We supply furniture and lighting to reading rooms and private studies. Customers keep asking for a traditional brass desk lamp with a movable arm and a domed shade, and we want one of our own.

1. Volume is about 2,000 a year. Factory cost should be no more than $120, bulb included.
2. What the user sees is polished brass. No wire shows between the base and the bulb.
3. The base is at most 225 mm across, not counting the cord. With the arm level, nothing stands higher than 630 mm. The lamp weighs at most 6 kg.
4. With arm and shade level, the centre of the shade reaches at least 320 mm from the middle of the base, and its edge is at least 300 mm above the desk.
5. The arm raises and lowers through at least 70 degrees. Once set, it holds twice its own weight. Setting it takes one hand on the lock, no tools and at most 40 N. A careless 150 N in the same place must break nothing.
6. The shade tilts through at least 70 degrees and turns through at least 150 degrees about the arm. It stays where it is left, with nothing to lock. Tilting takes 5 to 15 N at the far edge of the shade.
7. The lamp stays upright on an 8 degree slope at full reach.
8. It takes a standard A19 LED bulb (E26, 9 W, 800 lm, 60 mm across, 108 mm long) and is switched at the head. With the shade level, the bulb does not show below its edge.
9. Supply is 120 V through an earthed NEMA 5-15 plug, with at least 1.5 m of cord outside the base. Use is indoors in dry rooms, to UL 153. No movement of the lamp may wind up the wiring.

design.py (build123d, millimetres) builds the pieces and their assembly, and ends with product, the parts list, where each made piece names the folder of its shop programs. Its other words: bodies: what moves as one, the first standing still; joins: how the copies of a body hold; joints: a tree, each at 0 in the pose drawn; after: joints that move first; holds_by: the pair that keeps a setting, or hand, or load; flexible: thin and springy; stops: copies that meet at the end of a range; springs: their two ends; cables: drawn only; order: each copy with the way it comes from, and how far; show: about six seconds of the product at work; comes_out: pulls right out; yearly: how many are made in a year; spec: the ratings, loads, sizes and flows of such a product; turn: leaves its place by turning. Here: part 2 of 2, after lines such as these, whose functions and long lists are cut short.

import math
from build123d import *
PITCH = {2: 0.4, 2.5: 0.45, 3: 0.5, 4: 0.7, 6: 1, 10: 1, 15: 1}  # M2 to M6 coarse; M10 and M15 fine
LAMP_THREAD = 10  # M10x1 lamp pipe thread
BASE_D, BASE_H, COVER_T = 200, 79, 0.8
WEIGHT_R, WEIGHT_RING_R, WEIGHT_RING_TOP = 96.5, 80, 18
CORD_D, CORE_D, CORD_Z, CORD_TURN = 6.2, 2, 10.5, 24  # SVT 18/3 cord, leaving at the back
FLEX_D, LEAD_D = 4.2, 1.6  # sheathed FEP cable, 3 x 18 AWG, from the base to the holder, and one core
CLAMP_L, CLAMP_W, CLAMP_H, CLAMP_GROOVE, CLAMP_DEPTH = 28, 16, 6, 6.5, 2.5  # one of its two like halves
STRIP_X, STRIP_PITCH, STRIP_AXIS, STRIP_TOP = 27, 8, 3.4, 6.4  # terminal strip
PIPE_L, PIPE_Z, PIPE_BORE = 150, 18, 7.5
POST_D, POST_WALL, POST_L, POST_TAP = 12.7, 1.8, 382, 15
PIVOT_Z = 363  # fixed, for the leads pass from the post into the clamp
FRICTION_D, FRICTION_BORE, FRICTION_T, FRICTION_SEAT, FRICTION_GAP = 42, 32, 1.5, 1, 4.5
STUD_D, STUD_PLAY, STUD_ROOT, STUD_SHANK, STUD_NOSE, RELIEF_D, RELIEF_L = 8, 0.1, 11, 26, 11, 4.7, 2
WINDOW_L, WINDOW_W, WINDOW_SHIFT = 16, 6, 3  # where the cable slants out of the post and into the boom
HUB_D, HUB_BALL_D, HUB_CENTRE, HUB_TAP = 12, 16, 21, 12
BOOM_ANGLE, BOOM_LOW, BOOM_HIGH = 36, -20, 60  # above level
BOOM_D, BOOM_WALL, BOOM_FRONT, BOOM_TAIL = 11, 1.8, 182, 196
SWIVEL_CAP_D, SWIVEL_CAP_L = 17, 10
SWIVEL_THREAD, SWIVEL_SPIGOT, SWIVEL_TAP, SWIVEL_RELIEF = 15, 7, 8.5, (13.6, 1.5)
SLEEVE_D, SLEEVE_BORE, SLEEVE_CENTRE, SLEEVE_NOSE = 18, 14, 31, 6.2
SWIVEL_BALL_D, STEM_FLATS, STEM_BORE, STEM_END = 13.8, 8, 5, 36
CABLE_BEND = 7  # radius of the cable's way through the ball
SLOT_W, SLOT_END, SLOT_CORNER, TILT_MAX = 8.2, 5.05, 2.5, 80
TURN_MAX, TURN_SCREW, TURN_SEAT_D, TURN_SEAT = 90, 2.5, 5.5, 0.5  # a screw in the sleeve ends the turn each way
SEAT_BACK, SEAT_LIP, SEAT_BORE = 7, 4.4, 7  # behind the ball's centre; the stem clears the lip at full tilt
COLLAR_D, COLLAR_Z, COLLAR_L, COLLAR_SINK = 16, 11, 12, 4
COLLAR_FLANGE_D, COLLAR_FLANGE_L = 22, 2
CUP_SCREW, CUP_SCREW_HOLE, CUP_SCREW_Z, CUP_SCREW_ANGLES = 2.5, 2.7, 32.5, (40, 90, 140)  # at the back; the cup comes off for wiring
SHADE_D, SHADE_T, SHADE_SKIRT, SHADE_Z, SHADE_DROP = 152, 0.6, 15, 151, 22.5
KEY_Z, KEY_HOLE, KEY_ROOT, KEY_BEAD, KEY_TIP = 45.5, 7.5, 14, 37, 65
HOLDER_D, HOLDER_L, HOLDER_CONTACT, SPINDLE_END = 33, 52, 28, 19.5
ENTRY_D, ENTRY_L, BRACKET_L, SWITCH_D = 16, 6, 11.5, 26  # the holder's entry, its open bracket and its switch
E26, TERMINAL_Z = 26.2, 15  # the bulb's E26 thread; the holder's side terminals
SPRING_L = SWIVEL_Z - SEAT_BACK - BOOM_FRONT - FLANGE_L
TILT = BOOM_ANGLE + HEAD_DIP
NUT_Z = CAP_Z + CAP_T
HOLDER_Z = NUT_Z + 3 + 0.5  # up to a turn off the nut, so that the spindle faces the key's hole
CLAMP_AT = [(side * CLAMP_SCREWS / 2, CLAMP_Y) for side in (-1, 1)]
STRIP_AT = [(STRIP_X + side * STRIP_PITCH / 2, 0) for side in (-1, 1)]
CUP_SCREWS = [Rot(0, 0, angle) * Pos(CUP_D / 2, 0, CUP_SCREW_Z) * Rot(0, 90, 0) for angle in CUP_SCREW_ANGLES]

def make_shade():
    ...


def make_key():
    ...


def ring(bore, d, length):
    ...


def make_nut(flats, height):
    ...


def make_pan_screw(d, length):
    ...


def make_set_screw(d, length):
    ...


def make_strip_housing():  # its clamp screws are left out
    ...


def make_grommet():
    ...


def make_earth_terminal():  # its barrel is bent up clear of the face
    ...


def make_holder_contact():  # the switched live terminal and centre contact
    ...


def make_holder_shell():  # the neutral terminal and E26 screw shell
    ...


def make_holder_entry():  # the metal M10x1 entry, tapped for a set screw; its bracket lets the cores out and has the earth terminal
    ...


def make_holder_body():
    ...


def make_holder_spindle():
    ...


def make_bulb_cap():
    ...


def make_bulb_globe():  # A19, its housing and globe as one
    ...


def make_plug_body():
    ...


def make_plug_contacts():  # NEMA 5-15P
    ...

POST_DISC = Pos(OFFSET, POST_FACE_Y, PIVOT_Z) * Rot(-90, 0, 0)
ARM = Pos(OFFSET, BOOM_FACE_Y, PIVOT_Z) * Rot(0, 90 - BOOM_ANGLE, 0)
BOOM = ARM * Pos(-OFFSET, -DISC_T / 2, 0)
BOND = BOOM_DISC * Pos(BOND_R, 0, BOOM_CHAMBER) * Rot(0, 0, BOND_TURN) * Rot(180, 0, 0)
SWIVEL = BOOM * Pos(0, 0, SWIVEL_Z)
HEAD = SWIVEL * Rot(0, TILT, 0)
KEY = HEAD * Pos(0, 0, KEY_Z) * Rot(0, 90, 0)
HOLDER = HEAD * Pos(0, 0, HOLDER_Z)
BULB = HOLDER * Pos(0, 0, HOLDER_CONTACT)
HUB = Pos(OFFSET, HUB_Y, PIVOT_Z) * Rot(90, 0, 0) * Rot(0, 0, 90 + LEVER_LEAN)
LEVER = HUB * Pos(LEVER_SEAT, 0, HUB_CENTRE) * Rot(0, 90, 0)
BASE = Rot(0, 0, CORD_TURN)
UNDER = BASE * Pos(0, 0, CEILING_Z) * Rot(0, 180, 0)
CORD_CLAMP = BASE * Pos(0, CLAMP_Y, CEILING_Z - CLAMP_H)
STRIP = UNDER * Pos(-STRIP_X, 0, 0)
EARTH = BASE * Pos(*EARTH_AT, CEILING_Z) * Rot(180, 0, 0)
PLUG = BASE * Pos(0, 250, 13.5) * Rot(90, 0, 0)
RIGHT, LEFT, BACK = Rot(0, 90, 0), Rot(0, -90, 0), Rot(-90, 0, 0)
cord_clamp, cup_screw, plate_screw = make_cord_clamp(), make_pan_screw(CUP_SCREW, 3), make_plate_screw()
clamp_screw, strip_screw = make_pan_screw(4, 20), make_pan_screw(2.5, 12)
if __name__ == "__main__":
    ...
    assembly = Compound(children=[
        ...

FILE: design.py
        HEAD * Pos(SHADE_DROP, 0, SHADE_Z) * LEFT * make_shade(),  # Shade-1
        HEAD * Pos(0, 0, NUT_Z) * make_nut(14, 3),  # Head nut-1
        HOLDER * make_holder_body(),  # Lamp holder-1
        HOLDER * make_holder_entry(),  # Earth contact-1
        HEAD * Pos(0, STEM_FLATS / 2 + 4, CUP_SCREW_Z) * BACK * make_set_screw(3, 4),  # Holder set screw-1

        HOLDER * make_holder_contact(),  # Live contact-1
        HOLDER * make_holder_shell(),  # Neutral contact-1
        KEY * make_holder_spindle(),  # Switch spindle-1
        KEY * make_key(),  # Key-1
        BULB * make_bulb_cap(),  # Bulb cap-1
        BULB * make_bulb_globe(),  # Bulb globe-1
        BASE * Pos(0, BASE_D / 2, CORD_Z) * Rot(-90, 0, 0) * make_grommet(),  # Grommet-1
        *[CORD_CLAMP * Rot(turn, 0, 0) * cord_clamp for turn in (180, 0)],  # Cord clamp
        *[UNDER * Pos(x, y, 2 * CLAMP_H) * clamp_screw for x, y in CLAMP_AT],  # Cord clamp screw
        STRIP * make_strip_housing(),  # Terminal strip housing-1
        *[STRIP * Pos(k * STRIP_PITCH, 12.5 / 2, STRIP_AXIS) * Rot(90, 0, 0) * ring(2.8, 4.4, 12.5) for k in (-1, 0, 1)],  # Terminal strip tube
        *[UNDER * Pos(-x, y, STRIP_TOP) * strip_screw for x, y in STRIP_AT],  # Strip screw
        EARTH * make_earth_terminal(),  # Earth terminal-1
        EARTH * Pos(0, 0, 0.75) * ring(4.1, 7.6, 0.9),  # Earth lock washer-1
        EARTH * Pos(0, 0, 1.65) * make_pan_screw(4, 8),  # Earth screw-1
        PLUG * make_plug_body(),  # Plug-1
        PLUG * make_plug_contacts(),  # Plug contacts-1
    ])


def at(frame, x=0, y=0, z=0):
    return [round(v, 3) for v in (frame * Pos(x, y, z)).position]


def way(frame, x=0, y=0, z=1):
    return [round(v, 4) for v in (frame * Pos(x, y, z)).position - frame.position]


def thread(d, start, end, male=False):
    return {"male": male, "d": d, "pitch": PITCH.get(d, 3.63), "from": start, "to": end}


def made(name, material="brass C360", finish="polished brass", **more):
    return {name: {"folder": name.lower().replace(" ", "_"), "material": material, "finish": finish, **more}}


def pole(k, end):
    """The cord's (1) or the leads' (-1) end of a pole of the terminal strip."""
    return ["stand", at(STRIP, k * STRIP_PITCH, end * 5, STRIP_AXIS), INWARD]


def core(k, finish):
    """One core of the cord, from its sheath to the terminal strip."""
    return {"d": CORE_D, "finish": finish, "through": [["stand", CORD_END, OUTSPREAD], pole(k, 1)]}


def loop(body, r, turned, z):
    """A point of the slack turn in the clamp's chamber, so many degrees on from the post's window."""
    frame = POST_DISC * Rot(0, 0, 180 + turned)
    return [body, at(frame, r, 0, z), way(frame, 0, 1, 0)]


def riser(x):
    """The way up pipe and post, and out of the post's window."""
    return [["stand", [x, 0, PIPE_Z - 2], [0, 0, 1]], ["stand", [x, 0, PIVOT_Z - WINDOW_L], [0, 0, 1]], ["stand", [x, -POST_D / 2, PIVOT_Z - 1], [0, -0.5, 0.87]]]


def lead(k, outward, terminal, finish):
    """One core of the sheathed cable, from the terminal strip to the holder."""
    return {"d": LEAD_D, "finish": finish, "through": [
        pole(k, -1), *FLEX, ["head", at(HOLDER, *outward, BRACKET_L - 2), way(HOLDER, *outward, 0)], ["head", at(HOLDER, *terminal), way(HEAD)]]}


INWARD, OUTSPREAD, CORD_END = way(BASE, 0, -1, 0), way(BASE, 0.8, -0.5, -0.3), at(CORD_CLAMP, 4, -14, -1)
FLEX = [  # the sheathed cable's way; the boom's swing only widens and narrows its turn round the stud
    ["stand", at(BASE, 18, -14, PIPE_Z - 4), way(BASE, -0.8, 0.3, -0.5)], *riser(-0.8),
    loop("stand", 11.5, 60, 2), loop("stand", 12, 150, 1.5), loop("stand", 12, 240, 0.5), loop("arm", 11.5, 330, -1.5),
    ["arm", at(BOOM, 0, BOOM_D / 2, 0), way(BOOM, 0, -0.5, 0.87)],
    ["arm", at(BOOM, z=WINDOW_L), way(BOOM)],
    ["arm", at(SWIVEL, z=-SEAT_BACK), way(BOOM)],
    ["head", at(HEAD, z=CABLE_BEND), way(HEAD)],
    ["head", at(HEAD, z=STEM_END + 1), way(HEAD)]]
HOLDER_NAME = "turn-key lamp holder E26 with rotary switch, side terminals, M3 spindle to 19.5 from the axis, earthed metal M10x1 entry tapped for a set screw, 250 V, 3 A"
BULB_NAME = "LED bulb A19 with E26 screw cap, 9 W, 800 lm, 120 V"
STRIP_NAME = "screw terminal strip, nylon, 3 poles at 8 mm, for 2.5 mm2, 450 V, 24 A"
PLUG_NAME = "earthed mains plug with 3 A fuse, moulded, NEMA 5-15P, on 1.8 m of SVT 18/3 cord, 125 V"  # drawn without its fuse drawer

product = {
    "name": "Brass boom-arm desk lamp",
    "yearly": 2000,
    "pieces": {
        **made("Weight", "cast iron", "black paint"),
        **made("Base cover", "brass C260"),
        **made("Base plate", "ABS V0", "black plastic"),
        **made("Felt pad", "felt", "dark brown felt"),
        **made("Cord clamp", "PA6 V0", "black plastic"),
        **made("Lower spool"),
        **made("Column ball"),
        **made("Upper spool"),
        **made("Post", "brass C260", threads=[thread(LAMP_THREAD, [0, 0, 0], [0, 0, POST_TAP])]),
        **made("Finial"),
        **made("Post disc", threads=[thread(6, [0, 0, FRICTION_SEAT], [0, 0, FRICTION_SEAT + STUD_ROOT + 1.5])]),
        **made("Pivot stud", "alloy steel 42CrMo4", "zinc steel",
               threads=[thread(6, [0, 0, -STUD_ROOT], [0, 0, -RELIEF_L], True), thread(6, [0, 0, STUD_SHANK + STUD_NOSE], [0, 0, STUD_SHANK + RELIEF_L], True)]),
        **made("Friction washer", "phenolic laminate", "dark brown plastic"),
        **made("Boom disc"),
        **made("Arm spring cover"),
        **made("Thrust washer", "stainless steel 304", "stainless steel"),
        **made("Lever hub", threads=[thread(6, [0, 0, 0], [0, 0, HUB_TAP])]),
        **made("Lever"),
        **made("Boom", "brass C260"),
        **made("Tail ball"),
        **made("Swivel spindle", finish="brass"),
        **made("Swivel cap", threads=[thread(SWIVEL_THREAD, [0, 0, SWIVEL_CAP_L + SWIVEL_SPIGOT], [0, 0, SWIVEL_CAP_L + 1.5], True)]),
        **made("Swivel sleeve", threads=[thread(SWIVEL_THREAD, [0, 0, -SLEEVE_CENTRE], [0, 0, SWIVEL_TAP - SLEEVE_CENTRE])]),
        **made("Swivel spring", "spring steel", "phosphated steel"),
        **made("Swivel seat", "phenolic laminate", "dark brown plastic"),
        **made("Swivel ball", threads=[thread(LAMP_THREAD, [0, 0, STEM_END], [0, 0, COLLAR_Z - 1], True)]),
        **made("Collar", threads=[thread(LAMP_THREAD, [0, 0, 0], [0, 0, COLLAR_L + COLLAR_FLANGE_L])]),
        **made("Cup cap", "brass C260"),
        **made("Cup"),
        **made("Shade neck", "brass C260"),
        **made("Shade", "brass C260"),
        **made("Key"),
        "Lamp pipe": {"bought": "threaded lamp tube M10x1 x 150, zinc plated steel", "material": "zinc steel", "finish": "zinc steel", "grams": 29,
                      "threads": [thread(LAMP_THREAD, [0, 0, 0], [0, 0, PIPE_L], True)]},

        "Pipe bush": {"bought": "ribbed push-in end bush for an M10x1 lamp tube, nylon", "material": "pa6", "finish": "black plastic", "grams": 0.2},
        "Plate screw": {"bought": "ISO10642 M3x8"},
        "Base nut": {"bought": "fine-pitch hexagon nut M10x1, ISO 8673, 16 x 8.4", "material": "zinc steel", "finish": "zinc steel", "grams": 10,
                     "threads": [thread(LAMP_THREAD, [0, 0, 0], [0, 0, 8.4])]},
        "Base washer": {"bought": "ISO7089 M10"},
        "Lock washer": {"bought": "spring lock washer M10, DIN 127 B, 10.2 x 18.1 x 2.2", "material": "zinc steel", "finish": "zinc steel", "grams": 2.6},
        "Head nut": {"bought": "thin panel nut M10x1, hexagon 14, 3 thick, brass", "material": "brass", "finish": "brass", "grams": 2.5,
                     "threads": [thread(LAMP_THREAD, [0, 0, 0], [0, 0, 3])]},
        "Post set screw": {"bought": "ISO4026 M2x2"},
        "Stop screw": {"bought": "ISO7045 M3x3", "finish": "zinc steel"},
        "Stop lock washer": {"bought": "spring lock washer M3, DIN 127 B, 3.1 x 6.2 x 0.8", "material": "zinc steel", "finish": "zinc steel", "grams": 0.1},
        "Stop shim": {"bought": "shim ring 3 x 6 x 0.5, steel, DIN 988", "material": "steel", "finish": "steel", "grams": 0.1},
        "Finial screw": {"bought": "ISO7045 M3x14", "finish": "zinc steel"},
        "Stop pin": {"bought": "hardened dowel pin 4 m6 x 16, steel, ISO 8734", "material": "hardened steel, 60 HRC", "finish": "ground steel", "grams": 1.6},
        "Arm spring": {"bought": "disc spring DIN 2093 B 16, 16 x 8.2 x 0.6", "material": "spring steel", "finish": "phosphated steel", "grams": 0.7},
        "Snap ring": {"bought": "retaining ring DIN 471 8 x 0.8, on a shaft 8", "material": "spring steel", "finish": "steel, oiled", "grams": 0.16, "flexible": True},
        "Arm earth tag": {"bought": "solder tag M3, straight", "material": "brass, tinned", "finish": "tinned", "grams": 0.1},
        "Arm earth lock washer": {"bought": "spring lock washer M3, DIN 127 B, 3.1 x 6.2 x 0.8", "material": "zinc steel", "finish": "zinc steel", "grams": 0.1},
        "Arm earth screw": {"bought": "ISO7045 M3x6"},
        "Wave washer": {"bought": "DIN137 M6"},
        "Tail screw": {"bought": "ISO7045 M3x4", "finish": "brass"},
        "Collar set screw": {"bought": "ISO4026 M3x4", "finish": "brass"},
        "Swivel stop screw": {"bought": "ISO7045 M2.5x3", "finish": "brass"},
        "Cup screw": {"bought": "ISO7045 M2.5x3", "finish": "brass"},
        "Holder set screw": {"bought": "ISO4026 M3x4"},
        "Lamp holder": {"bought": HOLDER_NAME, "material": "bakelite", "finish": "black plastic", "grams": 26},
        "Earth contact": {"bought": HOLDER_NAME, "material": "brass", "finish": "brass", "grams": 7,
                          "threads": [thread(LAMP_THREAD, [0, 0, 0], [0, 0, ENTRY_L]), thread(3, *([0, d / 2, CUP_SCREW_Z - HOLDER_Z] for d in (ENTRY_D, LAMP_THREAD)))]},
        "Live contact": {"bought": HOLDER_NAME, "material": "brass", "finish": "brass", "grams": 0.6},
        "Neutral contact": {"bought": HOLDER_NAME, "material": "brass", "finish": "nickel", "grams": 6,
                            "threads": [thread(E26, [0, 0, HOLDER_L - 2], [0, 0, HOLDER_CONTACT + 3])]},
        "Switch spindle": {"bought": HOLDER_NAME, "material": "zinc steel", "finish": "zinc steel", "grams": 2,
                           "threads": [thread(3, [0, 0, SPINDLE_END], [0, 0, KEY_ROOT], True)]},
        "Bulb cap": {"bought": BULB_NAME, "material": "brass, nickel-plated", "finish": "nickel", "grams": 6, "threads": [thread(E26, [0, 0, 6], [0, 0, 23], True)]},
        "Bulb globe": {"bought": BULB_NAME, "material": "pc", "finish": "opal white", "grams": 32},
        "Grommet": {"bought": "rubber grommet for a 10 mm hole, 10 x 7, 1 mm panel", "material": "rubber", "finish": "black rubber", "grams": 0.7, "flexible": True},
        "Cord clamp screw": {"bought": "ISO7045 M4x20"},
        "Terminal strip housing": {"bought": STRIP_NAME, "material": "pa6", "finish": "white plastic", "grams": 2.7},
        "Terminal strip tube": {"bought": STRIP_NAME, "material": "brass", "finish": "brass", "grams": 0.95},
        "Strip screw": {"bought": "ISO7045 M2.5x12"},
        "Earth terminal": {"bought": "insulated ring lug for an M4 screw and 18 AWG wire", "material": "copper, tinned", "finish": "tin", "grams": 0.6},
        "Earth lock washer": {"bought": "spring lock washer M4, DIN 127 B, 4.1 x 7.6 x 0.9", "material": "zinc steel", "finish": "zinc steel", "grams": 0.2},
        "Earth screw": {"bought": "ISO7045 M4x8"},
        "Plug": {"bought": PLUG_NAME, "material": "pvc", "finish": "black plastic", "grams": 20},
        "Plug contacts": {"bought": PLUG_NAME, "material": "brass", "finish": "brass", "grams": 7},
    },
    "bodies": {
        "stand": ["Weight-1"],
        "lever": ["Lever hub-1", "Lever-1"],
        "arm": ["Boom disc-1", "Arm earth tag-1", "Arm earth lock washer-1", "Arm earth screw-1", "Boom-1", "Tail ball-1", "Tail screw-1", "Swivel spindle-1"],
        "swivel": ["Swivel sleeve-1", "Swivel cap-1", "Swivel stop screw-1", "Swivel spring-1", "Swivel seat-1"],
        "head": ["Swivel ball-1", "Collar-1", "Collar set screw-1", "Cup cap-1", "Cup-1", "Cup screw-1", "Cup screw-2", "Cup screw-3", "Shade neck-1", "Shade-1",
                 "Head nut-1", "Lamp holder-1", "Earth contact-1", "Holder set screw-1", "Live contact-1", "Neutral contact-1", "Bulb cap-1", "Bulb globe-1"],
        "key": ["Switch spindle-1", "Key-1"],
    },

    "joins": [
        ["Felt pad-1", "Base plate-1", "glue"],
        ["Pipe bush-1", "Lamp pipe-1", "press"],
        ["Stop pin-1", "Post disc-1", "press"],
        ["Snap ring-1", "Pivot stud-1", "snap"],
        ["Lamp pipe-1", "Post-1", "glue"],  # threadlocker, as in the next five
        ["Pivot stud-1", "Post disc-1", "glue"],
        ["Swivel sleeve-1", "Swivel cap-1", "glue"],
        ["Swivel stop screw-1", "Swivel sleeve-1", "glue"],
        ["Head nut-1", "Swivel ball-1", "glue"],
        ["Key-1", "Switch spindle-1", "glue"],
        ["Lever-1", "Lever hub-1", "solder"],  # soft solder, which leaves the brass hard; a socket or lap carries the load, as in the next five
        ["Post disc-1", "Post-1", "solder"],
        ["Boom disc-1", "Boom-1", "solder"],
        ["Swivel spindle-1", "Boom-1", "solder"],  # in a jig, with its track in line with the boom's window
        ["Shade neck-1", "Shade-1", "solder"],  # the step at the hole is filled, and polished flush
        ["Cup-1", "Shade neck-1", "solder"],  # in a jig, with the key's hole toward the shade's rim
        ["Grommet-1", "Base cover-1", "snap"],
    ],
    "joints": [
        {"name": "lock", "type": "screw", "on": "stand", "moves": "lever", "at": at(HUB), "axis": [0, -1, 0], "pitch": PITCH[6], "range": [0, 360 * 12], "comes_out": True},
        {"name": "swing", "type": "hinge", "on": "stand", "moves": "arm", "at": at(ARM), "axis": [0, -1, 0], "range": [BOOM_LOW - BOOM_ANGLE, BOOM_HIGH - BOOM_ANGLE],
         "after": {"lock": 180}, "holds_by": ["Friction washer-1", "Boom disc-1"]},
        {"name": "turn", "type": "hinge", "on": "arm", "moves": "swivel", "at": at(BOOM, z=BOOM_FRONT), "axis": way(BOOM), "range": [-TURN_MAX, TURN_MAX],
         "holds_by": ["Swivel spindle-1", "Swivel cap-1"]},
        {"name": "tilt", "type": "hinge", "on": "swivel", "moves": "head", "at": at(SWIVEL), "axis": [0, -1, 0], "range": [TILT - TILT_MAX, TILT],
         "holds_by": ["Swivel seat-1", "Swivel ball-1"]},  # a ball that its flats keep to one plane; the sleeve's lip brakes it too
        {"name": "switch", "type": "hinge", "on": "head", "moves": "key", "at": at(KEY), "axis": way(KEY, z=-1), "holds_by": ["Switch spindle-1", "Lamp holder-1"]},
    ],
    "stops": [
        {"joint": "swing", "at": BOOM_LOW - BOOM_ANGLE, "between": ["Boom disc-1", "Stop pin-1"]},
        {"joint": "swing", "at": BOOM_HIGH - BOOM_ANGLE, "between": ["Boom disc-1", "Stop pin-1"]},
        {"joint": "turn", "at": -TURN_MAX, "between": ["Swivel stop screw-1", "Swivel spindle-1"]},
        {"joint": "turn", "at": TURN_MAX, "between": ["Swivel stop screw-1", "Swivel spindle-1"]},
        {"joint": "tilt", "at": TILT - TILT_MAX, "between": ["Swivel ball-1", "Swivel sleeve-1"]},
        {"joint": "tilt", "at": TILT, "between": ["Swivel ball-1", "Swivel sleeve-1"]},
    ],
    "springs": [{"copy": "Swivel spring-1", "from": ["arm", at(SWIVEL, z=-SEAT_BACK - SPRING_L)], "to": ["swivel", at(SWIVEL, z=-SEAT_BACK)]}],
    "cables": [
        {"d": CORD_D, "finish": "black plastic", "through": [  # 1.8 m long and drawn short
            ["stand", at(PLUG, z=46), INWARD],
            ["stand", at(BASE, 0, 155, CORD_D / 2), INWARD],
            ["stand", at(BASE, 0, BASE_D / 2 + 3, CORD_Z), INWARD],
            ["stand", at(BASE, 0, WEIGHT_RING_R - 8, CORD_Z), INWARD],
            ["stand", at(CORD_CLAMP, y=CLAMP_W / 2), INWARD],
            ["stand", at(CORD_CLAMP, y=-CLAMP_W / 2), INWARD],
            ["stand", CORD_END, OUTSPREAD]]},
        core(-1, "black plastic"),
        core(0, "white plastic"),
        core(1, "green plastic"),
        {"d": FLEX_D, "finish": "grey plastic", "through": FLEX},
        lead(-1, (0, 10), (0, SWITCH_D / 2 + 1, TERMINAL_Z), "black plastic"),  # live, to the switch and the centre contact
        lead(0, (0, -10), (0, -SWITCH_D / 2 - 1, TERMINAL_Z), "white plastic"),  # neutral, to the screw shell
        lead(1, (-3, 0), (1 - ENTRY_D / 2, 0, BRACKET_L - 2), "green plastic"),  # earth, to the head
        {"d": LEAD_D, "finish": "green plastic", "through": [  # earth, to the arm
            ["stand", pole(1, 1)[1], way(BASE, 0, 1, 0)],
            ["stand", at(BASE, 18, 10, PIPE_Z - 4), way(BASE, -0.8, -0.3, -0.5)], *riser(2.15),
            loop("stand", 7.5, 60, 2), loop("stand", 7.5, 150, 0.5), loop("arm", 6.5, 240, -2),
            ["arm", at(BOND, 10.5, 0, 0.3), way(BOND, 0.7, 0, -0.7)]]},
        {"d": CORE_D, "finish": "green plastic", "through": [pole(1, -1), ["stand", at(EARTH, 17, 0, 4.3 / 2), way(EARTH, -1, 0, 0)]]},  # earth, to the base
    ],
    "order": [
        {"group": "shade", "steps": [
            {"put": ["Shade-1"]},
            {"put": ["Shade neck-1"], "path": [way(HEAD, z=60), way(HEAD, 90, 0, 0)]},
            {"put": ["Cup-1"], "from": way(HEAD, z=-1), "travel": 20}]},
        {"group": "post", "steps": [
            {"put": ["Post-1"]},
            {"put": ["Post disc-1"], "from": [0, 0, 1], "travel": 210},
            {"put": ["Stop pin-1", "Pivot stud-1"], "from": [0, -1, 0], "travel": 20}]},
        {"group": "boom", "steps": [  # the cable is pushed in at the window, along the boom and through the swivel's loose pieces, before the sleeve goes on
            {"put": ["Boom-1"]},
            {"put": ["Boom disc-1"], "from": way(BOOM, z=-1), "travel": 230},
            {"put": ["Swivel cap-1"], "from": way(BOOM), "travel": 25},
            {"put": ["Swivel spindle-1"], "from": way(BOOM), "travel": 20},
            {"put": ["Arm earth tag-1"], "from": [0, 1, 0], "travel": 10},
            {"put": ["Arm earth lock washer-1"], "from": [0, 1, 0], "travel": 10},
            {"put": ["Arm earth screw-1"], "from": [0, 1, 0], "travel": 20},
            {"put": ["Tail ball-1"], "from": way(BOOM, z=-1), "travel": 35},
            {"put": ["Tail screw-1"], "from": way(BOOM, -1, 0, 0), "travel": 10},
            {"put": ["Swivel spring-1"], "from": way(BOOM), "travel": 20},
            {"put": ["Swivel seat-1"], "from": way(BOOM), "travel": 20},
            {"group": "swivel", "steps": [
                {"put": ["Swivel sleeve-1"]},
                {"put": ["Swivel ball-1"], "turn": {"at": at(SWIVEL), "axis": [0, -1, 0], "angle": TILT}, "from": way(BOOM, z=-1), "travel": 75}]},
            {"put": ["@swivel"], "from": way(BOOM), "travel": 40},
            {"put": ["Swivel stop screw-1"], "from": [0, 1, 0], "travel": 10}]},
        {"group": "lever", "steps": [
            {"put": ["Lever hub-1"]},
            {"put": ["Lever-1"], "from": way(LEVER), "travel": 15}]},
        {"group": "cover", "steps": [
            {"put": ["Base cover-1"]},
            {"put": ["Grommet-1"], "from": way(BASE, 0, 1, 0), "travel": 10}]},
        {"put": ["Weight-1"]},
        {"put": ["@cover"], "from": [0, 0, 1], "travel": 85},
        {"put": ["Lamp pipe-1"], "from": [0, 0, 1], "travel": 70},
        {"put": ["Lower spool-1"], "from": [0, 0, 1], "travel": 100},
        {"put": ["Column ball-1"], "from": [0, 0, 1], "travel": 70},
        {"put": ["Upper spool-1"], "from": [0, 0, 1], "travel": 30},
        {"put": ["@post"], "from": [0, 0, 1], "travel": 50},
        {"put": ["Base washer-1"], "from": [0, 0, -1], "travel": 35},
        {"put": ["Lock washer-1"], "from": [0, 0, -1], "travel": 35},
        {"put": ["Base nut-1"], "from": [0, 0, -1], "travel": 35},
        {"put": ["Pipe bush-1"], "from": [0, 0, -1], "travel": 35},
        {"put": ["Stop shim-1"], "from": [1, 0, 0], "travel": 10},
        {"put": ["Stop lock washer-1"], "from": [1, 0, 0], "travel": 10},
        {"put": ["Post set screw-1", "Stop screw-1"], "from": [1, 0, 0], "travel": 10},
        {"put": ["Finial-1"], "from": [0, 0, 1], "travel": 30},
        {"put": ["Finial screw-1"], "from": [1, 0, 0], "travel": 25},
        {"put": ["Friction washer-1"], "from": [0, -1, 0], "travel": 40},
        # Cable and earth lead go round the stud once, in at the post's window and down to the base; their turn closes up as the boom slides on
        {"put": ["@boom"], "from": [0, -1, 0], "travel": 50},
        *[{"put": [f"Arm spring-{k}"], "from": [0, -1, 0], "travel": 25} for k in (1, 2, 3)],
        {"put": ["Snap ring-1"], "from": [0, -1, 0], "travel": 20},
        {"put": ["Arm spring cover-1"], "from": [0, -1, 0], "travel": 20},
        {"put": ["Thrust washer-1"], "from": [0, -1, 0], "travel": 20},
        {"put": ["Wave washer-1"], "from": [0, -1, 0], "travel": 20},
        {"put": ["@lever"], "from": [0, -1, 0], "travel": 20},
        {"put": ["Collar-1"], "from": way(HEAD), "travel": 35},
        {"put": ["Collar set screw-1"], "from": [0, -1, 0], "travel": 10},
        {"put": ["Cup cap-1"], "from": way(HEAD), "travel": 20},
        {"put": ["Head nut-1"], "from": way(HEAD), "travel": 20},
        {"group": "holder", "steps": [
            {"put": ["Lamp holder-1", "Earth contact-1", "Live contact-1", "Neutral contact-1", "Switch spindle-1"]},
            {"put": ["Holder set screw-1"], "from": [0, 1, 0], "travel": 10}]},
        # The holder is screwed on round the loose cable, lined up, locked on the stem's flat through the cap's middle hole, and then wired in the open
        {"put": ["@holder"], "from": way(HEAD), "travel": 20},
        {"put": ["@shade"], "from": way(HEAD), "travel": 60},
        *[{"put": [f"Cup screw-{k}"], "from": way(HEAD * place), "travel": 10} for k, place in enumerate(CUP_SCREWS, 1)],
        {"put": ["Key-1"], "from": way(KEY), "travel": 20},
        {"put": ["Cord clamp-1", "Earth terminal-1"], "from": [0, 0, -1], "travel": 35},
        {"put": ["Cord clamp-2"], "from": [0, 0, -1], "travel": 35},
        {"put": ["Terminal strip housing-1", "Terminal strip tube-1", "Terminal strip tube-2", "Terminal strip tube-3"], "from": [0, 0, -1], "travel": 35},
        {"put": ["Earth lock washer-1"], "from": [0, 0, -1], "travel": 35},
        {"put": ["Cord clamp screw-1", "Cord clamp screw-2", "Earth screw-1", "Strip screw-1", "Strip screw-2"], "from": [0, 0, -1], "travel": 45},
        {"put": ["Base plate-1"], "from": [0, 0, -1], "travel": 10},
        {"put": ["Plate screw-1", "Plate screw-2", "Plate screw-3"], "from": [0, 0, -1], "travel": 15},
        {"put": ["Felt pad-1"], "from": [0, 0, -1], "travel": 10},
        {"put": ["Plug-1", "Plug contacts-1"], "from": [0, 0, 1], "travel": 30},
        {"put": ["Bulb cap-1", "Bulb globe-1"], "path": [way(HEAD, z=45), way(HEAD, 90, 0, 0)]},
    ],
    "show": [
        {"move": {"switch": 90}, "seconds": 0.5},
        {"light": True, "seconds": 0.5},
        {"move": {"lock": 180}, "seconds": 0.7},
        {"move": {"swing": -42}, "seconds": 1.4},
        {"move": {"lock": 0}, "seconds": 0.7},
        {"move": {"tilt": 48}, "seconds": 1.2},
        {"move": {"turn": -35}, "seconds": 1},
    ],
    "spec": {"volts": 120, "watts": 9, "ip": 20, "size": [None, None, 568], "loads": [{"joint": "lock", "newtons": 150}]},
}
